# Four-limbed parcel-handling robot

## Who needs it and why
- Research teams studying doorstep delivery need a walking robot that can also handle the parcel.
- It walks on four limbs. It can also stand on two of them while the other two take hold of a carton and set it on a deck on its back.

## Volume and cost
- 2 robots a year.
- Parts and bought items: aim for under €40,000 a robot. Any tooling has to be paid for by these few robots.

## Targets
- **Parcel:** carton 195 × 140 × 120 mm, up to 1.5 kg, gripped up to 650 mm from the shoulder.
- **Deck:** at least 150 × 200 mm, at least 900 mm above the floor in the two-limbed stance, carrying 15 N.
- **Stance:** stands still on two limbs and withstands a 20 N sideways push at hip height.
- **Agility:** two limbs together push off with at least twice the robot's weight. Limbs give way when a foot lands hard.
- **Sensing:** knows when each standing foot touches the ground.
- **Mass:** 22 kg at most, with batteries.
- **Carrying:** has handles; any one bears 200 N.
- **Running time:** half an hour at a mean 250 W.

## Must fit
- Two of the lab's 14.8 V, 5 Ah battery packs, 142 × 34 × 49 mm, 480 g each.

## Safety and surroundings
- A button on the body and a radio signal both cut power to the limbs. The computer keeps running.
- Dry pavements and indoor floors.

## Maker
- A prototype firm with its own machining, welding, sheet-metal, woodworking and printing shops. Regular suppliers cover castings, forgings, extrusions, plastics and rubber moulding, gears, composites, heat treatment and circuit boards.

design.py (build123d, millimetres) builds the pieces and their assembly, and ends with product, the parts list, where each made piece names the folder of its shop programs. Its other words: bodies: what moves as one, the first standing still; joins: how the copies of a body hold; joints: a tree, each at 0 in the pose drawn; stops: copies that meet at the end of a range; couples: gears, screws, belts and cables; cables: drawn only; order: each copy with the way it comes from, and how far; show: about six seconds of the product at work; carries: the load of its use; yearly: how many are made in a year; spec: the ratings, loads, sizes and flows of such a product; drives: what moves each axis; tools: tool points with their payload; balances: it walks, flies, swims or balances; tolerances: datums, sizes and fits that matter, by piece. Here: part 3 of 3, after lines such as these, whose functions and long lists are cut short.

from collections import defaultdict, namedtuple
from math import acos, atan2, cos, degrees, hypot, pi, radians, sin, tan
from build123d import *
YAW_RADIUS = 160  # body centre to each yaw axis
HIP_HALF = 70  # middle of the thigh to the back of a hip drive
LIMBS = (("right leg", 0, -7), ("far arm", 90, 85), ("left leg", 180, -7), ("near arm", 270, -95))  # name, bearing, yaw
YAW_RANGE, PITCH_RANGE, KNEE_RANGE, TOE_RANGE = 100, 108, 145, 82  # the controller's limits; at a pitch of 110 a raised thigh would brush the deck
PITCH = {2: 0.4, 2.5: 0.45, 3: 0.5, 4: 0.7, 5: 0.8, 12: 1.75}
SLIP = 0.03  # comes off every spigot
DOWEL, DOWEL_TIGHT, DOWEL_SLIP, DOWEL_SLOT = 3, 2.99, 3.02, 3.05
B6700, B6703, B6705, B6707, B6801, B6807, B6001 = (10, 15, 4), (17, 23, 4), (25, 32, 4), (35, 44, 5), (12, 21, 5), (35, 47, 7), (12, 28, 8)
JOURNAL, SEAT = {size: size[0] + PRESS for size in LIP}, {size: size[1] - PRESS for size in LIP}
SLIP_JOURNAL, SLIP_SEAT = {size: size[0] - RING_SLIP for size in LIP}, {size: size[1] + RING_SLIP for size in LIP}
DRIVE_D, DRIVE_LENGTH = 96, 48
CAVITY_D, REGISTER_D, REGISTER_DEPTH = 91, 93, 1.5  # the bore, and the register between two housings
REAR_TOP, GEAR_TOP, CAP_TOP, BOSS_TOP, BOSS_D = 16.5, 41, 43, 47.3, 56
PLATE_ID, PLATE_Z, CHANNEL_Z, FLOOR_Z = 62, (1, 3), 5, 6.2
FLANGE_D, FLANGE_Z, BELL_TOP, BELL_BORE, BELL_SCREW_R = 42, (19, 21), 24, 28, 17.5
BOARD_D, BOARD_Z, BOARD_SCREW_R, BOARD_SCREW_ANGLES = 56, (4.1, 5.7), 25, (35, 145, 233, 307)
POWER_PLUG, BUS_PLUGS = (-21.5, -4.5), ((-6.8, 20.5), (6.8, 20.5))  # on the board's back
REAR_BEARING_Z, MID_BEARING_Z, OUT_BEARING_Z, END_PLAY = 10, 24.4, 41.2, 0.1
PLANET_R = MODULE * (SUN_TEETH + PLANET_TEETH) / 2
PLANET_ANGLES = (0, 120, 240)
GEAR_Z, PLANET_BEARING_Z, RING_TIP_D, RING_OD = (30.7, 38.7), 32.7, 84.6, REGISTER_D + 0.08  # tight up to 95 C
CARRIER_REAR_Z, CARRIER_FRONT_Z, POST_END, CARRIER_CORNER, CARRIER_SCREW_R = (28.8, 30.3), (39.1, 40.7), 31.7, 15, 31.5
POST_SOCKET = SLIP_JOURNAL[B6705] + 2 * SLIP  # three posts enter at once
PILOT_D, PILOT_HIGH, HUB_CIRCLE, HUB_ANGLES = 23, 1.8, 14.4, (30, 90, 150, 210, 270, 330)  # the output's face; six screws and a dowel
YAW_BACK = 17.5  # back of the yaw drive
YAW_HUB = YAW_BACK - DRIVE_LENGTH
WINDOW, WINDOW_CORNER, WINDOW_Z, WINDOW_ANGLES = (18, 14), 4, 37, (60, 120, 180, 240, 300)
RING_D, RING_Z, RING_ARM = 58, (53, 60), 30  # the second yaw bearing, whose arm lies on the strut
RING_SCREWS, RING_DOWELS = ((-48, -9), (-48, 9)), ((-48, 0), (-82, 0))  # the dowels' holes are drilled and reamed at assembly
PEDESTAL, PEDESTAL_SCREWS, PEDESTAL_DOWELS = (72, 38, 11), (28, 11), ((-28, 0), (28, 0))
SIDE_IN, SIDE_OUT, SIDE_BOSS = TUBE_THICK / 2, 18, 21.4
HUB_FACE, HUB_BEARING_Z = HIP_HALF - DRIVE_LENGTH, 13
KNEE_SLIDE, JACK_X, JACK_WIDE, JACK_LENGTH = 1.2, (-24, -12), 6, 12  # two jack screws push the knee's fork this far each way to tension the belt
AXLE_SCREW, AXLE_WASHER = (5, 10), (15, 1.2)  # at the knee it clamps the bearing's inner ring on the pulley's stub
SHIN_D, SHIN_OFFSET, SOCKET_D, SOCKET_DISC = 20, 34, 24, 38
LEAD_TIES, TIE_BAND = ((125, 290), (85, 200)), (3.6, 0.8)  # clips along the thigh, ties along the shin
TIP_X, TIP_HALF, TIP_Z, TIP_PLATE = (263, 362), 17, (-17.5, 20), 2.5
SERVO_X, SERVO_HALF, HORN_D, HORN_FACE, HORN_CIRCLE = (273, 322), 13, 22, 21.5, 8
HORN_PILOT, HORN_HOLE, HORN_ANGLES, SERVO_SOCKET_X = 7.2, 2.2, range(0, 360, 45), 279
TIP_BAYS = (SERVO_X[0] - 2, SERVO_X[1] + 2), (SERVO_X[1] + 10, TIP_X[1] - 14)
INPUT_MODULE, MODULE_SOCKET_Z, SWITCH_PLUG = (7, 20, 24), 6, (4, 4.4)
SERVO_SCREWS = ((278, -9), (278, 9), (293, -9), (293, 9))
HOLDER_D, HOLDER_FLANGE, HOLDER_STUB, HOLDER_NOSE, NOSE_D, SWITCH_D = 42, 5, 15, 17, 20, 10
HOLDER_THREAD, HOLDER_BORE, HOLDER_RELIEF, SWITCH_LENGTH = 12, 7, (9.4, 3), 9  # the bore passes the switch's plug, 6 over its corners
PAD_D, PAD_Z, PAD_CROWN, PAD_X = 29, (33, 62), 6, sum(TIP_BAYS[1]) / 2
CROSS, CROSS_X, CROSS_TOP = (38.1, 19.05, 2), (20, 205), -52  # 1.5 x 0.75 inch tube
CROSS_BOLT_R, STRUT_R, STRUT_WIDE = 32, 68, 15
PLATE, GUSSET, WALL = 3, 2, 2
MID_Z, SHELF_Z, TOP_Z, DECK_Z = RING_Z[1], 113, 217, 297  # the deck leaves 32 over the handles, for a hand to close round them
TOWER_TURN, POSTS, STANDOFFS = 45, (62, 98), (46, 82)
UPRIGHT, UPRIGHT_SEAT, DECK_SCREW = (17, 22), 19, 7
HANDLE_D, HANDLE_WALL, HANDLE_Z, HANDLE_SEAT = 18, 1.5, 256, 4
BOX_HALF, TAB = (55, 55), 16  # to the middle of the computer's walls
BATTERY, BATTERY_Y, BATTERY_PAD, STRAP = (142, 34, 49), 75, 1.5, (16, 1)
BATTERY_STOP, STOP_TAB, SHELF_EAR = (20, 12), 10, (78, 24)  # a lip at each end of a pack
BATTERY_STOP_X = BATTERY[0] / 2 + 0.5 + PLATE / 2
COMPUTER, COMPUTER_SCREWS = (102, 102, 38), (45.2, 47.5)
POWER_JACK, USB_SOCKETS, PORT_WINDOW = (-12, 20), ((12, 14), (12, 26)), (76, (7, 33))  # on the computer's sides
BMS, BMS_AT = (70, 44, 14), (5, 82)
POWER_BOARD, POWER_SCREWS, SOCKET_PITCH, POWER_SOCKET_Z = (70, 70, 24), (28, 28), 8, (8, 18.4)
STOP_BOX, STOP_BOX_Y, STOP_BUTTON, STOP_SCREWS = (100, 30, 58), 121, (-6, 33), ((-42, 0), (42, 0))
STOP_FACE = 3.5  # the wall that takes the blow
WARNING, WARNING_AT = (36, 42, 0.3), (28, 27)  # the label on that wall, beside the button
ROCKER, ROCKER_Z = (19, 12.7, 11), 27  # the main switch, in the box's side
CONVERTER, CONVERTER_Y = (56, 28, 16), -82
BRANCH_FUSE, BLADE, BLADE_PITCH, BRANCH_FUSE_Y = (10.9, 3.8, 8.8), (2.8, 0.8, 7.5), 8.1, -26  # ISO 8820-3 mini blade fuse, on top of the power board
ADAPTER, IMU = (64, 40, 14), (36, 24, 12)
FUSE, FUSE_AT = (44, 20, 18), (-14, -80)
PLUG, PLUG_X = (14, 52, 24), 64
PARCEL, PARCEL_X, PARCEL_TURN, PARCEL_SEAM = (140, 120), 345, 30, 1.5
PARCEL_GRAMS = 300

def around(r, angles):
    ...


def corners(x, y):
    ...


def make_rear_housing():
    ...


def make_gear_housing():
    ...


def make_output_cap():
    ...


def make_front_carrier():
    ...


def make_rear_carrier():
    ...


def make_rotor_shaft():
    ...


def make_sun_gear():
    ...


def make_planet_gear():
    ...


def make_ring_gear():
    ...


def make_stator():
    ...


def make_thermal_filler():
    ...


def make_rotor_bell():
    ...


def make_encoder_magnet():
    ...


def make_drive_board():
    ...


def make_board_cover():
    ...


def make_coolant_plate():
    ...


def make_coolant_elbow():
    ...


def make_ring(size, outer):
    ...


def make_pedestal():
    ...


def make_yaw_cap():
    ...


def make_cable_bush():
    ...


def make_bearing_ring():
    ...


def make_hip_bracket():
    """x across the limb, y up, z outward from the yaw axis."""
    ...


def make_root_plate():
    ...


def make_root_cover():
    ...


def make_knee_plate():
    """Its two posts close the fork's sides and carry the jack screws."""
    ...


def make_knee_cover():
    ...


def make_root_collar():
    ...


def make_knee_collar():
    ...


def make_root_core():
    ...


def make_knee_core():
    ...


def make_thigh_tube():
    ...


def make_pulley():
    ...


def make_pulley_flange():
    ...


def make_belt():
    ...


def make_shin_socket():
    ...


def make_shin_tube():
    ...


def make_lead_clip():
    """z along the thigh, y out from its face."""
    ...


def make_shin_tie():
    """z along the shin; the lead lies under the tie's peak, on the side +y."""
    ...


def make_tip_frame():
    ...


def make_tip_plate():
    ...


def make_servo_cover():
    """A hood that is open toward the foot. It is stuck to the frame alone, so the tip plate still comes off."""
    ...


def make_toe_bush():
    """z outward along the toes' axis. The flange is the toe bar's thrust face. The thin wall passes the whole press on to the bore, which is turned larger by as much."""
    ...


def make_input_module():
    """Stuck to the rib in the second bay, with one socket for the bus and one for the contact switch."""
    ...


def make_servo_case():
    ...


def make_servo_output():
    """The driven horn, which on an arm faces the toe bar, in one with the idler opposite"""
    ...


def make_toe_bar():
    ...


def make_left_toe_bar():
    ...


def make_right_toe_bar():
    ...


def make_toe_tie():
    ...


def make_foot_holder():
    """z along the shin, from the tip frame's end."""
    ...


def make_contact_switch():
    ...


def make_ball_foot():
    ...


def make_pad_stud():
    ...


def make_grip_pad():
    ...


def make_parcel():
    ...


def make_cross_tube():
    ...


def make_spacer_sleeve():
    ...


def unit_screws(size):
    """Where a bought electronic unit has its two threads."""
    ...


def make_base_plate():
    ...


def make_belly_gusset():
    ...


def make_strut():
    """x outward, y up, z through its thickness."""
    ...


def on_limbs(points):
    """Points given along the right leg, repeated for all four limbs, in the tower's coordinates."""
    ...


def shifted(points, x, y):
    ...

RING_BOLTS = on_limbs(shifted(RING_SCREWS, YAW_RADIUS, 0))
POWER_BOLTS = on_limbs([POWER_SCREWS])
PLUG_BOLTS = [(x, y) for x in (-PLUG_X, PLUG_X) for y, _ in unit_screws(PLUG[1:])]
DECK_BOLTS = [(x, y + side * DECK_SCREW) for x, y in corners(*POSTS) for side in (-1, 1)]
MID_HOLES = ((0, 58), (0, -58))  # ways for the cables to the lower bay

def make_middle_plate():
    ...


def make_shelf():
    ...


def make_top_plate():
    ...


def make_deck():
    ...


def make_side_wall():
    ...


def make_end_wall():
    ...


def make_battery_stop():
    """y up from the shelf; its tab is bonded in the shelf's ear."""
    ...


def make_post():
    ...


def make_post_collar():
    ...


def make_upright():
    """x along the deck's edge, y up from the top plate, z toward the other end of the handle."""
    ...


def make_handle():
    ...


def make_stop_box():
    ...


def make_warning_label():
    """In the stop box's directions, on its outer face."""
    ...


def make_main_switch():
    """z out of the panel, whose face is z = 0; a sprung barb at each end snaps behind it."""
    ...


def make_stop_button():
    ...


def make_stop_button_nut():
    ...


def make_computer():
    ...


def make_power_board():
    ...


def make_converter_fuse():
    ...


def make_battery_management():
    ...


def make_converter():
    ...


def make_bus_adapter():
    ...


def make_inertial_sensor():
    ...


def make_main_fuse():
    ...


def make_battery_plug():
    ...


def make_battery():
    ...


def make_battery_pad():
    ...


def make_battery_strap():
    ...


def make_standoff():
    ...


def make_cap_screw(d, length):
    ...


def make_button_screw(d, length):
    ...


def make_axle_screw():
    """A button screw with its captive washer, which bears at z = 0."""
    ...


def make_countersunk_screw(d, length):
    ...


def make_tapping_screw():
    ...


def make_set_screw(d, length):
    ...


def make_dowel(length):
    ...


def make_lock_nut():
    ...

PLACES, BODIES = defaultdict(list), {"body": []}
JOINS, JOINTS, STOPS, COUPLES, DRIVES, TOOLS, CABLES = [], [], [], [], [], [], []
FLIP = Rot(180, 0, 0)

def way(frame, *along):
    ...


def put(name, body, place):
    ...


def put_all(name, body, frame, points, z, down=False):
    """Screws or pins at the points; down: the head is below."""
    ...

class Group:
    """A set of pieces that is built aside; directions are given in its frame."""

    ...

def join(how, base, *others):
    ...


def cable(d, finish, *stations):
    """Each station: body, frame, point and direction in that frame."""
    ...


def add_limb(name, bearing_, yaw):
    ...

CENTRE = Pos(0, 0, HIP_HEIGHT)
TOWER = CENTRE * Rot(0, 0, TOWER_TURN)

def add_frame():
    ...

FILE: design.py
def add_tower(robot):
    floor, shelf = MID_Z + PLATE, SHELF_Z + PLATE
    tier = Group("middle tier", TOWER, plate := put("Middle plate", "body", TOWER * Pos(0, 0, MID_Z)))
    tier.add(put("Bus adapter", "body", TOWER * Pos(0, 0, MID_Z) * FLIP), -1)
    tier.add(put_all("Button screw M3x8", "body", TOWER, unit_screws(ADAPTER), floor), 1)
    tier.add([power := put("Power board", "body", CENTRE * Pos(0, 0, floor)), put("Converter", "body", TOWER * Pos(0, CONVERTER_Y, floor)),
              *[put("Battery plug", "body", TOWER * Pos(x, 0, floor) * Rot(0, 0, 90)) for x in (-PLUG_X, PLUG_X)]], 1)
    join("press", power, tier.add(put("Converter fuse", "body", CENTRE * Pos(0, BRANCH_FUSE_Y, floor + POWER_BOARD[2])), 1, 15))  # pushed into the board's sprung contacts
    tier.add(put_all("Standoff", "body", TOWER, corners(*STANDOFFS), floor), 1)
    feet = tier.add(put_all("Post collar", "body", TOWER, corners(*POSTS), floor), 1)
    tier.add(put_all("Button screw M3x8", "body", TOWER, POWER_BOLTS + PLUG_BOLTS + shifted(unit_screws(CONVERTER), 0, CONVERTER_Y), MID_Z, True), -1)
    tier.add(put_all("Button screw M3x10", "body", TOWER, corners(*POSTS) + corners(*STANDOFFS), MID_Z, True), -1)
    case = TOWER * Pos(0, STOP_BOX_Y, floor)
    knob = case * Pos(STOP_BUTTON[0], STOP_BOX[1] / 2, STOP_BUTTON[1]) * Rot(-90, 0, 0)
    stop = Group("stop box", TOWER, box := put("Stop box", "body", case))
    stop.add(put("Stop button nut", "body", knob * Pos(0, 0, -STOP_FACE - 3)), -1)
    stop.add(put("Stop button", "body", knob), along=(0, 1, 0))
    join("glue", box, stop.add(put("Warning label", "body", case * Pos(WARNING_AT[0], 0, WARNING_AT[1])), along=(0, 1, 0)))
    join("snap", box, stop.add(put("Main switch", "body", case * Pos(-STOP_BOX[0] / 2, 0, ROCKER_Z) * Rot(0, -90, 0)), along=(-1, 0, 0)))
    tier.add(stop, 1, 80)
    tier.add(put_all("Tapping screw", "body", TOWER, shifted(STOP_SCREWS, 0, STOP_BOX_Y), MID_Z, True), -1)
    robot.add(tier, path=[[0, 0, 40], [600, 0, 0]])
    robot.add(put_all("Button screw M4x10", "body", TOWER, RING_BOLTS, floor), 1)
    robot.add(put_all("Button screw M4x16", "body", TOWER, on_limbs([(STRUT_R, 0)]), floor), 1)
    for limb in FRAMES:  # each ring, still without dowel holes, has found its place on its bearing and is screwed tight
        pins = robot.add(put_all("Dowel 3x8", "body", limb["post"], RING_DOWELS, floor, True), 1, note=f"first drill through the plate's pilot holes and the ring, and ream both to {DOWEL_TIGHT}")
        for pinned in (limb["ring"], plate):
            join("press", pinned, *pins)

    tray = Group("shelf", TOWER, board := put("Shelf", "body", TOWER * Pos(0, 0, SHELF_Z)))
    join("glue", board, *tray.add([put("Battery stop", "body", TOWER * Pos(x, y, shelf) * Plane.YZ.location) for x, y in corners(BATTERY_STOP_X, BATTERY_Y)], 1))
    tray.add(put("Computer", "body", TOWER * Pos(0, 0, shelf)), 1)
    tray.add(put_all("Button screw M3x8", "body", TOWER, corners(*COMPUTER_SCREWS), SHELF_Z, True), -1)
    robot.add(tray, 1, 100)
    robot.add(put_all("Countersunk screw M3x10", "body", TOWER, corners(*STANDOFFS), shelf), 1)
    join("glue", board, *robot.add(put_all("Battery pad", "body", TOWER, ((0, -BATTERY_Y), (0, BATTERY_Y)), shelf), 1))
    posts = robot.add(put_all("Post", "body", TOWER, corners(*POSTS), 0), 1, 100)
    heads = robot.add(put_all("Post collar", "body", TOWER, corners(*POSTS), TOP_Z, True), 1)
    for post, foot, head in zip(posts, feet, heads):
        join("glue", post, foot, head)
    robot.add([put("Side wall", "body", TOWER * Pos(x, 0, shelf) * Plane.YZ.location) for x in (-BOX_HALF[0], BOX_HALF[0])], 1, 110)
    robot.add([put("End wall", "body", TOWER * Pos(0, y, shelf) * Rot(90, 0, 0)) for y in (-BOX_HALF[1], BOX_HALF[1])], 1, 110)
    lid = Group("top plate", TOWER, put("Top plate", "body", TOWER * Pos(0, 0, TOP_Z)))
    lid.add([put("Main fuse", "body", TOWER * Pos(*FUSE_AT, TOP_Z) * FLIP), put("Battery management", "body", TOWER * Pos(*BMS_AT, TOP_Z) * FLIP)], -1)
    lid.add(put_all("Button screw M3x8", "body", TOWER, shifted(unit_screws(FUSE), *FUSE_AT) + shifted(unit_screws(BMS), *BMS_AT), TOP_Z + PLATE), 1)
    robot.add(lid, 1)
    for side in (-1, 1):
        grip = Group(f"handle {(3 + side) // 2}", TOWER, handle := put("Handle", "body", TOWER * Pos(0, side * POSTS[1], HANDLE_Z) * Rot(0, 90, 0)))
        for end in (-1, 1):
            join("glue", handle, grip.add(put("Upright", "body", TOWER * Pos(end * POSTS[0], side * POSTS[1], TOP_Z + PLATE) * Rot(0, 0, -90 * end) * Rot(90, 0, 0)), along=(end, 0, 0)))
        robot.add(grip, 1, 30)
    robot.add(put_all("Cap screw M3x30", "body", TOWER, corners(*POSTS), TOP_Z + PLATE + UPRIGHT_SEAT), 1, 95)
    robot.add(put("Deck", "body", TOWER * Pos(0, 0, DECK_Z)), 1, 30)
    robot.add(put_all("Countersunk screw M3x10", "body", TOWER, DECK_BOLTS, DECK_Z + PLATE), 1, 15)
    for side in (-1, 1):
        place = TOWER * Pos(0, side * BATTERY_Y, shelf)
        pack = robot.add(put("Battery", "body", place * Pos(0, 0, BATTERY_PAD)), path=[[0, 0, BATTERY_STOP[1]], [160 * v for v in way(TOWER, 1, 0, 0)]])
        join("tie", pack, robot.add(put("Battery strap", "body", place), in_place="tied"))


ROBOT = add_frame()
FRAMES = []
for limb_row in LIMBS:
    limb_group, limb_frames = add_limb(*limb_row)
    FRAMES.append(limb_frames)
    ROBOT.add(limb_group, along=way(CENTRE.inverse() * limb_frames["post"], 0, 0, 1), travel=900)
    ROBOT.add(put_all("Button screw M4x30", "body", limb_frames["post"], corners(*PEDESTAL_SCREWS), CROSS_TOP - CROSS[1], True), -1)
    join("press", limb_frames["pedestal"], *ROBOT.add(put_all("Dowel 3x24", "body", limb_frames["post"], PEDESTAL_DOWELS, CROSS_TOP - CROSS[1]), -1))
add_tower(ROBOT)
ROBOT.add(put("Parcel", "near arm shin", FRAMES[-1]["shank"] * Pos(PARCEL_X, 0, PAD_Z[1]) * Rot(0, 0, PARCEL_TURN)), 1, 200)


# ================================================================ the harness
RED, BLACK, YELLOW, GREY, PALE = "#c0281e rubber", "black rubber", "#e0b020 rubber", "#9aa0a8 rubber", "#d4d6dc rubber"
MAIN_D, SLEEVE_D, LEAD_D, SIGNAL_D, SWITCH_LEAD_D, WIRE_D = 6.3, 13, 3.4, 3, 2, 1.5  # 8 mm2 from the packs, 2.1 mm2 to each drive and to the converter
SLEEVE_Z, FAN_OUT = (51, 100), 14  # the sleeve ends in the cap's bush; at this radius its leads lie level
WRAP_D, WRAP = 11, ((64, -17), (32, -19))  # a short sleeve gathers the leads between a hip drive's elbows
LOOP_AT, LOOP_Z = (-51, 44), 110  # where a limb's leads rise beside its yaw axis, and where they turn over
SOCKET_Z = MID_Z + PLATE + sum(POWER_SOCKET_Z) / 2
X, Y, Z, BACK_X, BACK_Y, DOWN = (1, 0, 0), (0, 1, 0), (0, 0, 1), (-1, 0, 0), (0, -1, 0), (0, 0, -1)

def wire_limb(name, hand, bend, post, swing, upper, fork, shank, backs, **_):
    hip, thigh, shin = (f"{name} {part}" for part in ("hip", "thigh", "shin"))
    yaw, pitch, knee = backs
    poles = ((RED, 1), (BLACK, -1))

    def plug(back, at, into=True):
        """The two stations of a lead at a socket of a drive's board."""
        stations = [(hip, back, (*at, -6), Z if into else DOWN), (hip, back, (*at, BOARD_Z[0]), Z if into else DOWN)]
        return stations if into else stations[::-1]

    # Six power leads and the bus loop up from the power board and lie loose in a sleeve that slides in the cap's bush, so each bends a little and none is wrung as the hip turns.
    # Their plugs pass the bush and the windows one by one, and the yaw drive's are mated before the cap comes down.
    def from_board(socket_, pole=0):
        lane, foot = socket_ - 1.5, Vector(LOOP_AT[0], LOOP_AT[1] * hand)
        inward = -foot.normalized()
        across, wide = Vector(-inward.Y, inward.X) * hand, LEAD_D + 0.1
        shift, up = across * (wide * pole / 2), Vector(0, 0, LOOP_Z)
        stations = [((POWER_BOARD[0] / 2 - 2 - YAW_RADIUS, SOCKET_PITCH * lane * hand, SOCKET_Z - 2.5 * pole), X),
                    (foot - across * (LOOP_Z - SOCKET_Z) - inward * (wide * lane) + (0, 0, SOCKET_Z - wide * pole / 2), across),
                    (foot - inward * (wide * lane) + shift + up, Z), (foot / 2 + shift + up + (0, 0, foot.length / 2 + wide * lane), inward)]
        return [*[("body", post, tuple(at), tuple(along)) for at, along in stations], (hip, swing, (2.3 * lane, 1.7 * pole, SLEEVE_Z[1]), DOWN)]

    cable(SLEEVE_D, GREY, *[(hip, swing, (0, 0, z), Z) for z in SLEEVE_Z])
    for finish, pole in poles:
        cable(LEAD_D, finish, *from_board(0, pole), (hip, swing, (-3, -1.8 * pole, SLEEVE_Z[0]), DOWN), plug(yaw, (POWER_PLUG[0], POWER_PLUG[1] + 2.5 * pole))[1])
    cable(SIGNAL_D, BLACK, *from_board(3), (hip, swing, (3, 0, SLEEVE_Z[0]), DOWN), plug(yaw, BUS_PLUGS[1])[1])

    # the pitch and knee drives: out of the cap's windows, inside the strut at both ends of the yaw range, and across their backs
    def from_sleeve(back, side, lane):
        window, rise = swing * Rot(0, 0, side * WINDOW_ANGLES[1]), way(back, 0, 1, 0)[2] * (lane - 1.5)
        z = WINDOW_Z + rise
        return [(hip, window, (FAN_OUT - SLEEVE_Z[0] + z, -2 * side, SLEEVE_Z[0]), DOWN), (hip, window, (FAN_OUT, -2 * side, z), X), (hip, window, (DRIVE_D / 2 - 3, 0, z), X),
                (hip, swing, (-12, side * 68, 29 + rise), (1, 0.35 * side, -0.5)), (hip, swing, (22, side * 70, 12 + rise), (1, 0.3 * side, -0.5)),
                *[(hip, back, (x, lane, z), BACK_X) for x, z in WRAP]]

    for socket_, back, side in ((1, pitch, hand), (2, knee, -hand)):
        for finish, pole in poles:
            at = POWER_PLUG[0], POWER_PLUG[1] + 2.5 * pole
            cable(LEAD_D, finish, *from_board(socket_, pole), *from_sleeve(back, side, 1.8 * pole), (hip, back, (at[0] + 12, at[1], -18), BACK_X), *plug(back, at))
        cable(WRAP_D, PALE, *[(hip, back, (x, 1.6, z), BACK_X) for x, z in WRAP])

    # the bus: from the yaw drive to the knee drive, and past the bracket to the pitch drive
    cable(SIGNAL_D, PALE, plug(yaw, BUS_PLUGS[0], False)[0], (hip, swing, (-14, -4, 32), (-0.2, 1, 0.1)) if hand < 0 else (hip, swing, (-7.5, -21.5, 28), (-0.2, -0.3, 1)),
          *from_sleeve(knee, -hand, 5.2)[2:], *plug(knee, BUS_PLUGS[1]))
    cable(SIGNAL_D, PALE, *plug(knee, BUS_PLUGS[0], False), (hip, knee, (22, 34, -22), (1, 0.3, 0)), (hip, knee, (58, 42, 4), Z), (hip, pitch, (58, -42, 4), DOWN),
          (hip, pitch, (30, -26, -26), (-1, 1, -0.1)), (hip, pitch, (10, 4, -25), (-0.3, 1, 0.2)), *plug(pitch, BUS_PLUGS[1]))

    # the bus goes on from the pitch drive to the tip; its loop at the hip has slack for the whole range, and the one at the knee crosses the axis
    skin, shin_r = SIDE_IN + SIGNAL_D / 2 + 0.5, SHIN_D / 2 + SIGNAL_D / 2 + 0.8
    (thigh_ties, shin_ties), between = LEAD_TIES, fork * Rot(0, 0, bend / 2)
    cable(SIGNAL_D, BLACK, (hip, pitch, (*BUS_PLUGS[0], BOARD_Z[0]), DOWN), (hip, pitch, (*BUS_PLUGS[0], -14), DOWN),
          (thigh, upper, (45, 32, HIP_HALF + 24), (1, 0.4, -0.3)), (thigh, upper, (88, 22, 50), (0.5, -0.45, -1)), *[(thigh, upper, (x, 0, skin), X) for x in thigh_ties],
          (thigh, fork, (-45, 0, 44), (1, 0, 0.8)), (thigh, between, (0, 0, 62), X), (shin, shank, (42, 0, 56), (1, 0, -0.25)), (shin, shank, (shin_ties[0], 0, SHIN_OFFSET + shin_r), X),
          (shin, shank, (112, 0.71 * shin_r, SHIN_OFFSET + 0.71 * shin_r), (1, 0.25, -0.25)), (shin, shank, (140, shin_r, SHIN_OFFSET), (1, 0, -0.35)),
          (shin, shank, (168, 0.71 * shin_r, SHIN_OFFSET - 0.71 * shin_r), (1, -0.25, -0.25)), (shin, shank, (shin_ties[1], 0, SHIN_OFFSET - shin_r), (1, -0.1, -0.1)),
          (shin, shank, (SERVO_SOCKET_X - 12, -SERVO_HALF - 12, 0), X), (shin, shank, (SERVO_SOCKET_X, 2 - SERVO_HALF, 0), Y))

    # in the tip, all on its open sides: the bus from the servo to the input module, and the contact switch's lead, whose plug passes the foot's bore
    x, y = TIP_BAYS[1][0] + INPUT_MODULE[0] / 2, INPUT_MODULE[1] / 2 - 2
    cable(SIGNAL_D, BLACK, *[(shin, shank, at, along) for at, along in (
        ((SERVO_SOCKET_X, SERVO_HALF - 2, 0), Y), ((SERVO_SOCKET_X + 11, 22, -2), X), ((x - 10, 24, -MODULE_SOCKET_Z), X), ((x, y, -MODULE_SOCKET_Z), BACK_Y))])
    cable(SWITCH_LEAD_D, BLACK, *[(shin, shank, at, along) for at, along in (
        ((TIP_X[1] + HOLDER_FLANGE + HOLDER_NOSE - SWITCH_LENGTH, 0, 0), BACK_X), ((TIP_X[1] - HOLDER_STUB, 0, 0), BACK_X), ((x + 5, 6.8, -1), (0, 1, -0.3)), ((x + 7, 19, -5), Y),
        ((x + 3.5, 25.6, 0.5), (-0.64, 0, 1)), ((x, 19, MODULE_SOCKET_Z), BACK_Y), ((x, y, MODULE_SOCKET_Z), BACK_Y))])


def wire_body():
    floor, shelf = MID_Z + PLATE, SHELF_Z + PLATE
    board, plug, converter, adapter, fuse, bms = floor + POWER_BOARD[2], floor + PLUG[2], floor + CONVERTER[2], MID_Z - ADAPTER[2] / 2 - 2, TOP_Z - FUSE[2] / 2, TOP_Z - BMS[2] / 2 - 1

    def run(d, finish, *stations):
        cable(d, finish, *[("body", TOWER, at, along) for at, along in stations])

    # the packs in series; plus goes through the fuse and minus through the battery management's cut-off
    for side in (-1, 1):
        for finish, x, y, z in ((RED, 93, 17, 140), (BLACK, 100, 9, 150)):
            run(MAIN_D, finish, ((side * BATTERY[0] / 2, side * (BATTERY_Y - 6), z), (side, 0, 0)), ((side * x, side * 44, z - 4), (0, -side, -0.3)),
                ((side * PLUG_X, side * y, plug + 8), DOWN), ((side * PLUG_X, side * y, plug), DOWN))
    run(MAIN_D, BLACK, ((-PLUG_X, 0, plug), Z), ((-PLUG_X + 20, 0, 106), X), ((PLUG_X - 20, 0, 106), X), ((PLUG_X, 0, plug), DOWN))
    for side, finish, (x, y), half, z in ((-1, RED, FUSE_AT, FUSE[0] / 2, fuse), (1, BLACK, (BMS_AT[0], BMS_AT[1] - 8), BMS[0] / 2, bms)):
        run(MAIN_D, finish, ((side * (PLUG_X + PLUG[0] / 2), -side * 12, 74), (side, 0, 0)), ((side * 102, -side * 6, 106), Z), ((side * 86, side * 34, 184), (-0.4 * side, side, 0.7)),
            ((x + side * half, y, z), (-side, 0, 0)))
        run(MAIN_D, finish, ((x - side * half, y, z), (-side, 0, 0)), ((-side * 66, side * 58, 192), (-0.6 * side, -0.7 * side, -0.7)), ((-side * 78, side * 32, 130), DOWN),
            ((-side * 54, side * 22, 106), (side, 0, 0)), ((-side * 37, side * 22, 106), (side, 0, 0)), ((-side * 18, side * 22, board), DOWN))
    # balance leads with the thermistors, and the main switch
    y, (left, right) = BMS_AT[1] + 6, (BMS_AT[0] + side * BMS[0] / 2 for side in (-1, 1))
    run(SIGNAL_D, GREY, ((BATTERY[0] / 2, BATTERY_Y + 6, 158), X), ((86, BATTERY_Y + 6, 180), Z), ((54, y - 2, bms), BACK_X), ((right, y, bms), BACK_X))
    run(SIGNAL_D, GREY, ((-BATTERY[0] / 2, -BATTERY_Y - 6, 158), BACK_X), ((-100, -60, 180), (0, 1, 0.6)), ((-88, 30, 206), (0.2, 1, 0)), ((-54, y - 4, bms), (1, 0.5, 0)), ((left, y, bms), X))
    x, z = STOP_BUTTON[0], floor + STOP_BUTTON[1]
    for finish, pole in ((RED, 1), (BLACK, -1)):
        run(WIRE_D, finish, ((ROCKER[2] + 6 - STOP_BOX[0] / 2, STOP_BOX_Y, floor + ROCKER_Z + 3.5 * pole), X), ((x - 12, STOP_BOX_Y - 5, z - 2 + pole), (1, -0.3, 0.3)),
            ((x - 2.3, STOP_BOX_Y - STOP_BOX[1] / 2 + 2, z + pole), BACK_Y), ((x - 7 + pole, 97, 112), Z), ((pole - 14, 97, 172), Z), ((pole - 14, BMS_AT[1] + 12, TOP_Z - BMS[2]), Z))

    # the converter, and the computer's leads, which leave by the side walls' windows
    for finish, x in ((RED, -3), (BLACK, 1), (YELLOW, 5), (BLACK, 9)):  # its fused feed, and its 12 V
        run(LEAD_D, finish, ((x, -35, board), Z), ((x, -55, 104), BACK_Y), ((x, CONVERTER_Y + 2.5, converter), DOWN))
    jack, side_x = (POWER_JACK[0], shelf + POWER_JACK[1]), COMPUTER[0] / 2
    run(SIGNAL_D, BLACK, ((15, CONVERTER_Y + 2.5, converter), Z), ((32, -63, 100), (1, 0.6, 0)), ((72, -42, 104), (1, 0.7, 0.3)), ((92, -22, 124), (0, 0.5, 1)), ((78, *jack), BACK_X), ((side_x - 4, *jack), BACK_X))
    for k, (y, z) in enumerate(USB_SOCKETS):
        x = 3 + 7 * k
        to_unit = [((x, 40, adapter), BACK_Y), ((x, ADAPTER[1] / 2, adapter), BACK_Y)] if k == 0 else [((x, MID_HOLES[0][1], 40), DOWN), ((0, 0, CROSS_TOP + PLATE + IMU[2]), DOWN)]
        run(SIGNAL_D, BLACK, ((4 - side_x, y, shelf + z), BACK_X), ((-76, y, shelf + z), BACK_X), ((-90 - 4 * k, 22 + 2 * k, 118), (0, 0.5, -1)), ((-70, 42 + 4 * k, 98 + 4 * k), (1, 0.6, -0.1)),
            ((x - 22, MID_HOLES[0][1], 94 + 4 * k), (1, 0, -0.2)), ((x, MID_HOLES[0][1], floor + 6), DOWN), *to_unit)
    run(SIGNAL_D, "#2c6b3c rubber", ((-8, -ADAPTER[1] / 2, adapter), BACK_Y), ((-8, -42, adapter), BACK_Y), ((-8, MID_HOLES[1][1], floor + 6), Z), ((-8, MID_HOLES[1][1], board), Z),
        ((-8, -44, 101), Y), ((-8, -30, board), DOWN))
    run(SIGNAL_D, BLACK, ((STOP_BUTTON[0] + 1, STOP_BOX_Y, floor + STOP_BUTTON[1]), BACK_Y), ((STOP_BUTTON[0] + 1, 96, floor + STOP_BUTTON[1]), BACK_Y), ((STOP_BUTTON[0], 44, 104), BACK_Y),
        ((STOP_BUTTON[0], 26, board), DOWN))


for limb_frames in FRAMES:
    wire_limb(**limb_frames)
wire_body()


def copies(name, piece):
    return [place * piece for place in PLACES[name]]


if __name__ == "__main__":
    assembly = Compound(children=[
        *copies("Rear housing", make_rear_housing()),  # Rear housing
        *copies("Gear housing", make_gear_housing()),  # Gear housing
        *copies("Output cap", make_output_cap()),  # Output cap
        *copies("Front carrier", make_front_carrier()),  # Front carrier
        *copies("Rear carrier", make_rear_carrier()),  # Rear carrier
        *copies("Rotor shaft", make_rotor_shaft()),  # Rotor shaft
        *copies("Sun gear", make_sun_gear()),  # Sun gear
        *copies("Planet gear", make_planet_gear()),  # Planet gear
        *copies("Ring gear", make_ring_gear()),  # Ring gear
        *copies("Stator", make_stator()),  # Stator
        *copies("Thermal filler", make_thermal_filler()),  # Thermal filler
        *copies("Rotor bell", make_rotor_bell()),  # Rotor bell
        *copies("Encoder magnet", make_encoder_magnet()),  # Encoder magnet
        *copies("Drive board", make_drive_board()),  # Drive board
        *copies("Board cover", make_board_cover()),  # Board cover
        *copies("Coolant plate", make_coolant_plate()),  # Coolant plate
        *copies("Coolant elbow", make_coolant_elbow()),  # Coolant elbow
        *copies("Pedestal", make_pedestal()),  # Pedestal
        *copies("Yaw cap", make_yaw_cap()),  # Yaw cap
        *copies("Cable bush", make_cable_bush()),  # Cable bush
        *copies("Bearing ring", make_bearing_ring()),  # Bearing ring
        *copies("Hip bracket", make_hip_bracket()),  # Hip bracket
        *copies("Root plate", make_root_plate()),  # Root plate
        *copies("Root cover", make_root_cover()),  # Root cover
        *copies("Knee plate", make_knee_plate()),  # Knee plate
        *copies("Knee cover", make_knee_cover()),  # Knee cover
        *copies("Root collar", make_root_collar()),  # Root collar
        *copies("Knee collar", make_knee_collar()),  # Knee collar
        *copies("Root core", make_root_core()),  # Root core
        *copies("Knee core", make_knee_core()),  # Knee core
        *copies("Thigh tube", make_thigh_tube()),  # Thigh tube
        *copies("Pulley", make_pulley()),  # Pulley
        *copies("Pulley flange", make_pulley_flange()),  # Pulley flange
        *copies("Belt", make_belt()),  # Belt
        *copies("Shin socket", make_shin_socket()),  # Shin socket
        *copies("Shin tube", make_shin_tube()),  # Shin tube
        *copies("Lead clip", make_lead_clip()),  # Lead clip
        *copies("Shin tie", make_shin_tie()),  # Shin tie
        *copies("Tip frame", make_tip_frame()),  # Tip frame
        *copies("Tip plate", make_tip_plate()),  # Tip plate
        *copies("Servo cover", make_servo_cover()),  # Servo cover
        *copies("Toe bush", make_toe_bush()),  # Toe bush
        *copies("Input module", make_input_module()),  # Input module
        *copies("Servo case", make_servo_case()),  # Servo case
        *copies("Servo output", make_servo_output()),  # Servo output
        *copies("Toe bar", make_toe_bar()),  # Toe bar
        *copies("Left toe bar", make_left_toe_bar()),  # Left toe bar
        *copies("Right toe bar", make_right_toe_bar()),  # Right toe bar
        *copies("Toe tie", make_toe_tie()),  # Toe tie
        *copies("Foot holder", make_foot_holder()),  # Foot holder
        *copies("Contact switch", make_contact_switch()),  # Contact switch
        *copies("Ball foot", make_ball_foot()),  # Ball foot
        *copies("Pad stud", make_pad_stud()),  # Pad stud
        *copies("Grip pad", make_grip_pad()),  # Grip pad
        *copies("Parcel", make_parcel()),  # Parcel
        *copies("Cross tube", make_cross_tube()),  # Cross tube
        *copies("Spacer sleeve", make_spacer_sleeve()),  # Spacer sleeve
        *copies("Base plate", make_base_plate()),  # Base plate
        *copies("Belly gusset", make_belly_gusset()),  # Belly gusset
        *copies("Strut", make_strut()),  # Strut
        *copies("Middle plate", make_middle_plate()),  # Middle plate
        *copies("Shelf", make_shelf()),  # Shelf
        *copies("Top plate", make_top_plate()),  # Top plate
        *copies("Deck", make_deck()),  # Deck
        *copies("Side wall", make_side_wall()),  # Side wall
        *copies("End wall", make_end_wall()),  # End wall
        *copies("Post", make_post()),  # Post
        *copies("Post collar", make_post_collar()),  # Post collar
        *copies("Upright", make_upright()),  # Upright
        *copies("Handle", make_handle()),  # Handle
        *copies("Stop box", make_stop_box()),  # Stop box
        *copies("Stop button", make_stop_button()),  # Stop button
        *copies("Stop button nut", make_stop_button_nut()),  # Stop button nut
        *copies("Main switch", make_main_switch()),  # Main switch
        *copies("Warning label", make_warning_label()),  # Warning label
        *copies("Computer", make_computer()),  # Computer
        *copies("Power board", make_power_board()),  # Power board
        *copies("Battery management", make_battery_management()),  # Battery management
        *copies("Converter", make_converter()),  # Converter
        *copies("Converter fuse", make_converter_fuse()),  # Converter fuse
        *copies("Bus adapter", make_bus_adapter()),  # Bus adapter
        *copies("Inertial sensor", make_inertial_sensor()),  # Inertial sensor
        *copies("Main fuse", make_main_fuse()),  # Main fuse
        *copies("Battery plug", make_battery_plug()),  # Battery plug
        *copies("Battery", make_battery()),  # Battery
        *copies("Battery pad", make_battery_pad()),  # Battery pad
        *copies("Battery stop", make_battery_stop()),  # Battery stop
        *copies("Battery strap", make_battery_strap()),  # Battery strap
        *copies("Standoff", make_standoff()),  # Standoff
        *copies("Tapping screw", make_tapping_screw()),  # Tapping screw
        *copies("Rotor bearing inner ring", make_ring(B6700, False)),  # Rotor bearing inner ring
        *copies("Rotor bearing outer ring", make_ring(B6700, True)),  # Rotor bearing outer ring
        *copies("Carrier bearing inner ring", make_ring(B6703, False)),  # Carrier bearing inner ring
        *copies("Carrier bearing outer ring", make_ring(B6703, True)),  # Carrier bearing outer ring
        *copies("Planet bearing inner ring", make_ring(B6705, False)),  # Planet bearing inner ring
        *copies("Planet bearing outer ring", make_ring(B6705, True)),  # Planet bearing outer ring
        *copies("Output bearing inner ring", make_ring(B6707, False)),  # Output bearing inner ring
        *copies("Output bearing outer ring", make_ring(B6707, True)),  # Output bearing outer ring
        *copies("Pulley bearing inner ring", make_ring(B6801, False)),  # Pulley bearing inner ring
        *copies("Pulley bearing outer ring", make_ring(B6801, True)),  # Pulley bearing outer ring
        *copies("Hub bearing inner ring", make_ring(B6807, False)),  # Hub bearing inner ring
        *copies("Hub bearing outer ring", make_ring(B6807, True)),  # Hub bearing outer ring
        *copies("Knee bearing inner ring", make_ring(B6001, False)),  # Knee bearing inner ring
        *copies("Knee bearing outer ring", make_ring(B6001, True)),  # Knee bearing outer ring
        *copies("Button screw M3x10", make_button_screw(3, 10)),  # Button screw M3x10
        *copies("Button screw M3x12", make_button_screw(3, 12)),  # Button screw M3x12
        *copies("Button screw M3x5", make_button_screw(3, 5)),  # Button screw M3x5
        *copies("Button screw M3x8", make_button_screw(3, 8)),  # Button screw M3x8
        *copies("Button screw M4x10", make_button_screw(4, 10)),  # Button screw M4x10
        *copies("Button screw M4x16", make_button_screw(4, 16)),  # Button screw M4x16
        *copies("Button screw M4x30", make_button_screw(4, 30)),  # Button screw M4x30
        *copies("Cap screw M2x5", make_cap_screw(2, 5)),  # Cap screw M2x5
        *copies("Cap screw M2x8", make_cap_screw(2, 8)),  # Cap screw M2x8
        *copies("Cap screw M3x10", make_cap_screw(3, 10)),  # Cap screw M3x10
        *copies("Cap screw M3x16", make_cap_screw(3, 16)),  # Cap screw M3x16
        *copies("Cap screw M3x20", make_cap_screw(3, 20)),  # Cap screw M3x20
        *copies("Cap screw M3x30", make_cap_screw(3, 30)),  # Cap screw M3x30
        *copies("Cap screw M4x12", make_cap_screw(4, 12)),  # Cap screw M4x12
        *copies("Countersunk screw M2x10", make_countersunk_screw(2, 10)),  # Countersunk screw M2x10
        *copies("Countersunk screw M2.5x8", make_countersunk_screw(2.5, 8)),  # Countersunk screw M2.5x8
        *copies("Countersunk screw M3x10", make_countersunk_screw(3, 10)),  # Countersunk screw M3x10
        *copies("Countersunk screw M3x35", make_countersunk_screw(3, 35)),  # Countersunk screw M3x35
        *copies("Countersunk screw M3x8", make_countersunk_screw(3, 8)),  # Countersunk screw M3x8
        *copies("Dowel 3x8", make_dowel(8)),  # Dowel 3x8
        *copies("Dowel 3x24", make_dowel(24)),  # Dowel 3x24
        *copies("Dowel 3x36", make_dowel(36)),  # Dowel 3x36
        *copies("Lock nut M4", make_lock_nut()),  # Lock nut M4
        *copies("Coolant plug", make_set_screw(5, 4)),  # Coolant plug
        *copies("Jack screw", make_set_screw(3, JACK_LENGTH)),  # Jack screw
        *copies("Axle screw", make_axle_screw()),  # Axle screw
    ])


def made(name, material, finish, **more):
    return {name: {"folder": name.lower().replace(" ", "_"), "material": material, "finish": finish, **more}}


def thread(d, start, end, male=False, pitch=None):
    return {"male": male, "d": d, "pitch": pitch or PITCH[d], "from": list(start), "to": list(end)}


def threads_at(d, points, z0, z1):
    return [thread(d, (x, y, z0), (x, y, z1)) for x, y in points]


def ball_bearing(name, size, number, grams, kind="ZZ"):
    bought = f"BEARING {number}" if number in (6801, 6001) else f"thin-section ball bearing {number}-{kind} {size[0]}x{size[1]}x{size[2]}"
    return {f"{name} bearing {ring} ring": {"bought": bought, "material": "steel", "finish": "steel", "grams": round(grams * share, 1)} for ring, share in (("inner", 0.35), ("outer", 0.65))}


def electronic(name, bought, finish, grams, screws):
    return {name: {"bought": bought, "finish": finish, "grams": grams, "threads": threads_at(3, screws, 0, 7)}}


ALU, HARD_ALU, BRIGHT = "aluminium 6061-T6", "aluminium 7075-T6", "aluminium"
CARBON, CARBON_LOOK = "phenolic laminate", "#1d1e21 plastic"
MOTOR = "frameless outer-rotor brushless motor 8108 (U8), 36 slots, 42 magnets, 30 V 60 A peak, with thermocouple"
SERVO = "smart servo with encoder, horn and idler (MX-28 class), 12 V 1.4 A, 2.5 N m, two RS-485 sockets"
SCREW_STANDARDS = {"Cap": "ISO4762", "Button": "ISO7380", "Countersunk": "ISO10642"}
PIECES = {}
for entry in (
    *[made(name, ALU, BRIGHT) for name in ("Rear housing", "Gear housing", "Output cap", "Pedestal", "Yaw cap", "Bearing ring", "Hip bracket", "Root collar", "Knee collar", "Root core", "Knee core",
                                           "Pulley", "Shin socket", "Toe tie", "Pad stud", "Cross tube", "Strut", "Post", "Post collar", "Upright", "Handle")],
    *[made(name, HARD_ALU, BRIGHT) for name in ("Front carrier", "Rear carrier", "Rotor shaft", "Root plate", "Root cover", "Knee plate", "Knee cover",
                                                "Toe bar", "Left toe bar", "Right toe bar")],
    *[made(name, "aluminium 5052-H32", BRIGHT) for name in ("Tip plate", "Belly gusset", "Pulley flange")],
    *[made(name, CARBON, CARBON_LOOK) for name in ("Base plate", "Middle plate", "Shelf", "Top plate", "Deck", "Side wall", "End wall", "Battery stop")],
    *[made(name, "case-hardening steel 16MnCr5", "steel") for name in ("Sun gear", "Planet gear")],
    made("Ring gear", "alloy steel 42CrMo4", "steel"),
    made("Tip frame", ALU, BRIGHT, threads=[thread(HOLDER_THREAD, (TIP_X[1], 0, 0), (TIP_BAYS[1][1], 0, 0))]),
    made("Foot holder", ALU, BRIGHT, threads=[thread(HOLDER_THREAD, (0, 0, -HOLDER_RELIEF[1]), (0, 0, -HOLDER_STUB), male=True)]),
    made("Toe bush", "acetal (POM)", "white plastic"),
    made("Drive board", "FR4", "black plastic"),
    made("Board cover", "PA12", "#1677d9 plastic"),
    made("Stop box", "PA12", "#e0352b plastic"),
    made("Coolant plate", "PC", "clear"),
    made("Ball foot", "rubber NR", "#47484b rubber"),
    made("Grip pad", "rubber NR", "#9c4a38 rubber"),
    made("Servo cover", "PA12", "#8a4fa8 plastic"),
    ball_bearing("Rotor", B6700, 6700, 1.9), ball_bearing("Carrier", B6703, 6703, 4), ball_bearing("Planet", B6705, 6705, 7, "ZZ C3"),
    ball_bearing("Output", B6707, 6707, 15, "2RS"), ball_bearing("Pulley", B6801, 6801, 6), ball_bearing("Hub", B6807, 6807, 29), ball_bearing("Knee", B6001, 6001, 21),
    electronic("Computer", "small PC (NUC class) with fan and radio, 19 V 45 W", "#26272a plastic", 420, corners(*COMPUTER_SCREWS)),
    electronic("Power board", "power distribution unit 34 V, 100 A lasting and 300 A peak, with precharge, contactor, radio stop receiver, twelve XT30 outlets fused at 30 A, "
               "four bus outlets fused at 2 A and a converter outlet with a blade fuse holder", "#1d1e21 plastic", 190, corners(*POWER_SCREWS)),
    electronic("Battery management", "battery protection board (BMS) for 8S lithium polymer, 100 A lasting and 300 A peak, with MOSFET cut-off, over-current trip set to 80 A for 2 s, "
               "and inputs for balance leads, thermistors and a main switch", "#1d1e21 plastic", 90, unit_screws(BMS)),
    electronic("Converter", "DC-DC converter 20-36 V to 19 V 3 A and 12 V 6 A, both current-limited", "aluminium", 50, unit_screws(CONVERTER)),
    electronic("Bus adapter", "USB to four-channel RS-485 adapter 5 V", "#2c6b3c plastic", 30, unit_screws(ADAPTER)),
    electronic("Inertial sensor", "inertial measurement unit, USB 5 V", "#26272a plastic", 17, unit_screws(IMU)),
    electronic("Main fuse", "fuse holder with bolt-down fuse 58 V 80 A, slow", "black plastic", 35, unit_screws(FUSE)),
    electronic("Battery plug", "keyed battery plug and screw-down socket with 8 mm contacts (QS8 class), 110 A lasting and 300 A peak", "#f0c040 plastic", 45, unit_screws(PLUG[1:])),
):
    PIECES.update(entry)
# Screws go in with medium thread lock, except at the polycarbonate plate, where its sealant holds them.
PIECES.update({name: {"bought": f"{SCREW_STANDARDS[name.split()[0]]} {name.split()[2]}", "finish": "blackened steel"} for name in PLACES if name.split()[0] in SCREW_STANDARDS})
PIECES.update({
    "Stator": {"bought": MOTOR, "finish": "copper", "grams": 150},
    "Rotor bell": {"bought": MOTOR, "finish": "blackened steel", "grams": 72, "threads": threads_at(3, around(BELL_SCREW_R, (45, 135, 225, 315)), FLANGE_Z[1], BELL_TOP)},
    "Thermal filler": {"bought": "thermal gap pad 0.5 mm, 3 W/m K", "material": "silicone", "finish": "#d06060 rubber", "grams": 2},
    "Encoder magnet": {"bought": "encoder magnet 6x2.5, magnetised across, for the board's 14-bit absolute encoder", "finish": "nickel", "grams": 0.5},
    "Coolant elbow": {"bought": "push-in swivel elbow M5 for 6 mm hose", "finish": "white plastic", "grams": 5, "threads": [thread(5, (0, 0, 0), (0, 0, 2.5), male=True)]},
    "Coolant plug": {"bought": "ISO4026 M5x4"},
    "Jack screw": {"bought": f"ISO4026 M3x{JACK_LENGTH}", "finish": "blackened steel"},
    "Axle screw": {"bought": "button head screw M5x10 with captive washer 15x1.2", "material": "stainless steel 304", "finish": "stainless steel", "grams": 3.9,
                   "threads": [thread(AXLE_SCREW[0], (0, 0, 0), (0, 0, AXLE_WASHER[1] - AXLE_SCREW[1]), male=True)]},
    "Thigh tube": {"bought": "carbon fibre box tube 54x28x1.5, cut to 269", "material": "carbon fibre", "finish": "#26272b plastic", "grams": 97},
    "Shin tube": {"bought": "carbon fibre tube 20x1.5, cut to 272", "material": "carbon fibre", "finish": "#35363a plastic", "grams": 37},
    "Belt": {"bought": "toothed belt 21 AT5/920 GEN III, 5 mm pitch, polyurethane with steel cord", "material": "TPU", "finish": "black rubber", "grams": 68},
    "Servo case": {"bought": SERVO, "finish": "black plastic", "grams": 62, "threads": threads_at(2.5, SERVO_SCREWS, TIP_Z[0], TIP_Z[0] + 7)},
    "Servo output": {"bought": SERVO, "finish": "aluminium", "grams": 12,
                     "threads": [t for way_ in (-1, 1) for t in threads_at(2, around(HORN_CIRCLE, HORN_ANGLES), way_ * HORN_FACE, way_ * (0.1 - TIP_Z[0]))]},
    "Input module": {"bought": "RS-485 switch input module 12 V, potted and self-adhesive, with two keyed sockets", "finish": "black plastic", "grams": 4},
    "Converter fuse": {"bought": "mini blade fuse 58 V 10 A", "finish": "#d03028 plastic", "grams": 0.6},
    "Main switch": {"bought": "snap-in rocker switch 21x15, 36 V 3 A", "finish": "#d8d8d8 plastic", "grams": 4},
    "Warning label": {"bought": "self-adhesive printed label 36x42: warning triangle, keep 2.5 m away while it stands, stop it by radio", "finish": "#f0c818 plastic", "grams": 0.6},
    "Contact switch": {"bought": "sealed push switch 10 mm, 12 V 50 mA, makes at 0.3 mm of 2 mm travel, with lead and two-way plug", "finish": "black plastic", "grams": 2},
    "Stop button": {"bought": "lit latching emergency stop button 19 mm, 36 V 3 A", "finish": "#ffb040 plastic", "grams": 18, "threads": [thread(19, (0, 0, 0), (0, 0, -11), male=True, pitch=1)]},
    "Stop button nut": {"bought": "panel nut M19x1", "finish": "nickel", "grams": 3, "threads": [thread(19, (0, 0, 0), (0, 0, 3), pitch=1)]},
    "Battery": {"bought": "lithium polymer battery 4S 14.8 V 5 Ah 65C with balance lead and thermistor", "finish": "#2a2b30 plastic", "grams": 480},
    "Battery strap": {"bought": "hook-and-loop strap 16 mm", "material": "fabric", "finish": "grey fabric", "grams": 4, "flexible": True},
    "Standoff": {"bought": "hexagon standoff M3x50, tapped at both ends", "material": "aluminium", "finish": "aluminium", "grams": 3.3,
                 "threads": [thread(3, (0, 0, 0), (0, 0, 10)), thread(3, (0, 0, 50), (0, 0, 40))]},
    "Spacer sleeve": {"bought": "spacer sleeve 7x4.3x17", "material": "aluminium", "finish": "aluminium", "grams": 1.1},
    "Battery pad": {"bought": "self-adhesive foam pad 1.5 mm", "material": "foam", "finish": "black rubber", "grams": 1},
    "Cable bush": {"bought": "nylon sleeve bush 27x24x12", "material": "PA6", "finish": "black plastic", "grams": 1.6},
    "Lead clip": {"bought": "self-adhesive cable clip for 3 mm", "material": "PA6", "finish": "black plastic", "grams": 0.3},
    "Shin tie": {"bought": "cable tie 3.6x100", "material": "PA6", "finish": "black plastic", "grams": 0.3, "flexible": True},
    "Tapping screw": {"bought": "TAPPING 2.9x9.5"},
    "Dowel 3x8": {"bought": "ISO2338 3x8"},
    "Dowel 3x24": {"bought": "ISO2338 3x24"},
    "Dowel 3x36": {"bought": "ISO2338 3x36"},
    "Lock nut M4": {"bought": "ISO10511 M4"},
    "Parcel": {"bought": "parcel, cardboard carton", "material": "card", "finish": "#bfae9c paint", "grams": PARCEL_GRAMS, "prop": True},
})


def limbs(kind, **moves):
    """The same move for every limb whose name holds this word."""
    return {f"{name} {joint}": value for name, _, _ in LIMBS if kind in name for joint, value in moves.items()}


def close_fits(datums, *features):
    """Each feature: diameter, centres and height of round faces that locate. Reamed dowel holes stand closer than milled posts."""
    return {"general": "ISO 2768-fH", "datums": [list(point_) for point_ in datums],
            "features": [{"at": [round(x, 3), round(y, 3), z], "d": d, "size": "JS7" if hollow else "js7", **({"position": 0.02 if d < 2 * DOWEL else 0.03} if x or y else {})}
                         for d, hollow, centres, z in features for x, y in centres]}


AXIS, CLOCK, POSTS_AT = [(0, 0)], [(HUB_CIRCLE, 0)], around(PLANET_R, PLANET_ANGLES)
TOLERANCES = {
    "Front carrier": close_fits([(HUB_CIRCLE + 2, 2, DRIVE_LENGTH), (JOURNAL[B6707] / 2, 0, CAP_TOP)], (SLIP_JOURNAL[B6705], False, POSTS_AT, PLANET_BEARING_Z),
                                (PILOT_D, True, AXIS, DRIVE_LENGTH - 1), (DOWEL_TIGHT, True, CLOCK, DRIVE_LENGTH - 1)),
    "Rear carrier": close_fits([(PLANET_R, 0, POST_END), (SLIP_JOURNAL[B6703] / 2, 0, MID_BEARING_Z + 2)], (POST_SOCKET, True, POSTS_AT, POST_END + 0.5)),
    "Gear housing": close_fits([(0, DRIVE_D / 2 + 4, GEAR_TOP), (REGISTER_D / 2, 0, PLANET_BEARING_Z)], (REGISTER_D, True, AXIS, PLANET_BEARING_Z), (SEAT[B6703], True, AXIS, MID_BEARING_Z + 2)),
    "Rear housing": close_fits([(0, DRIVE_D / 2 + 4, 0), (REGISTER_D / 2, 0, PLATE_Z[0])], (REGISTER_D, True, AXIS, PLATE_Z[0]), (SEAT[B6700], True, AXIS, REAR_BEARING_Z + 2)),
    "Yaw cap": close_fits([(0, DRIVE_D / 2 + 4, YAW_BACK), ((REGISTER_D - SLIP) / 2, 0, YAW_BACK - 1)], (REGISTER_D - SLIP, False, AXIS, YAW_BACK - 1), (JOURNAL[B6707], False, AXIS, RING_Z[0] + 2)),
    "Ring gear": close_fits([(REGISTER_D / 2 - 1, 0, GEAR_Z[0]), (RING_OD / 2, 0, PLANET_BEARING_Z)], (RING_OD, False, AXIS, PLANET_BEARING_Z)),
    **{name: close_fits([(HUB_CIRCLE + 2, 2, face), ((PILOT_D - SLIP) / 2, 0, face + 1)], (PILOT_D - SLIP, False, AXIS, face + 1), (DOWEL_SLIP, True, CLOCK, face - 1))
       for name, face in (("Root plate", HUB_FACE), ("Pulley", HUB_FACE), ("Pedestal", YAW_HUB))},
    "together": [["Pedestal", "Cross tube"], ["Base plate", "Cross tube"], ["Bearing ring", "Middle plate"], ["Tip frame", "Tip plate"], ["Root collar", "Root core"],
                 ["Root plate", "Root core"], ["Root cover", "Root core"], ["Knee plate", "Knee core"], ["Knee cover", "Knee core"]],
}
STEP, STAND = dict(yaw=30, pitch=-32, knee=58, toe=-TOE_RANGE), dict(yaw=0, pitch=0, knee=0, toe=0)
product = {
    "name": "ALPHRED2 four-limbed walking delivery robot",
    "yearly": 2,
    "pieces": PIECES,
    "bodies": BODIES,
    "joins": JOINS,
    "joints": JOINTS,
    "stops": STOPS,
    "couples": COUPLES,
    "drives": DRIVES,
    "tools": TOOLS,

    # Rails: 29.6 V (33.6 V full): two 4S 5 Ah packs in series > 110 A plugs > 80 A main fuse in plus, the battery management's 100 A cut-off in minus > 100 A power board > contactor > twelve 30 A fuses.
    #        It carries 8 A in the mean, 45 A with all twelve drives at their rated torque, and 240 A for half a second in a jump; plugs and boards bear more than the fuse for good, and 300 A at the peak.
    #        The converter draws 5.6 A at most: power board, ahead of the contactor > 10 A converter fuse > a red and a black lead of 2.1 mm2 > converter.
    #        19 V 3 A: converter > computer. 12 V 6 A: converter > a yellow and a black lead of 2.1 mm2 > power board > a 2 A fuse for each limb > bus leads > toe servos, input modules.
    #        5 V: the computer's USB > bus adapter, inertial sensor.
    # Each pack: its balance lead and thermistor > the battery management, which parts the packs from every load at 3.2 V a cell, at 60 C, after 2 s over 80 A, at once over 300 A, or when the main switch is off.
    # Each of the 12 motors: its own drive board (three 60 V half-bridges, 60 A peak in the phases), which draws 30 A at most through its own fuse, red and black lead and XT30 plug;
    #        three phase leads and the thermocouple run inside the drive; the encoder chip sits on the board, over the rotor's magnet. The drives have no brakes, and their coolant jackets stay dry.
    #        An encoder repeats every 36 degrees of its joint, so the robot is switched on, and restarted after a stop, lying on its belly with the limbs laid out straight on the floor.
    # Bus: computer > USB > bus adapter > power board > one RS-485 channel for each limb > yaw drive > knee drive > pitch drive > toe servo > input module.
    # Each contact switch: its lead > the input module in its tip. The computer's fan is part of the computer.
    # Stop button: in series with the radio stop in the contactor's coil; it cuts the 29.6 V of all drives and the servos' 12 V, and leaves the computer on.
    "cables": CABLES,
    "order": ROBOT.steps,
    "tolerances": TOLERANCES,
    "carries": [{"on": ["Deck-1"], "newtons": 15}],
    "balances": True,
    "show": [{"move": limbs("right", **STEP), "seconds": 0.9}, {"move": limbs("right", **STAND), "seconds": 0.7},
             {"move": limbs("left", **STEP), "seconds": 0.9}, {"move": limbs("left", **STAND), "seconds": 0.7},
             {"move": limbs("near", yaw=10, pitch=20, knee=50, toe=60) | limbs("far", yaw=10, pitch=24.5, knee=49.5, toe=60), "seconds": 1.3},
             {"move": limbs("near", yaw=5, pitch=45, knee=45, toe=70) | limbs("far", yaw=5, pitch=49, knee=40.5, toe=70), "seconds": 1},
             {"move": limbs("arm", **STAND), "seconds": 1.5}],
    "spec": {"grams": 18000 + PARCEL_GRAMS, "volts": 29.6, "watts": 250, "run_hours": 0.5,  # mass, power and running time are estimates
             "loads": [{"on": "Handle-1", "newtons": 200, "way": [0, 0, 1]}]},  # lifted by one handle
}
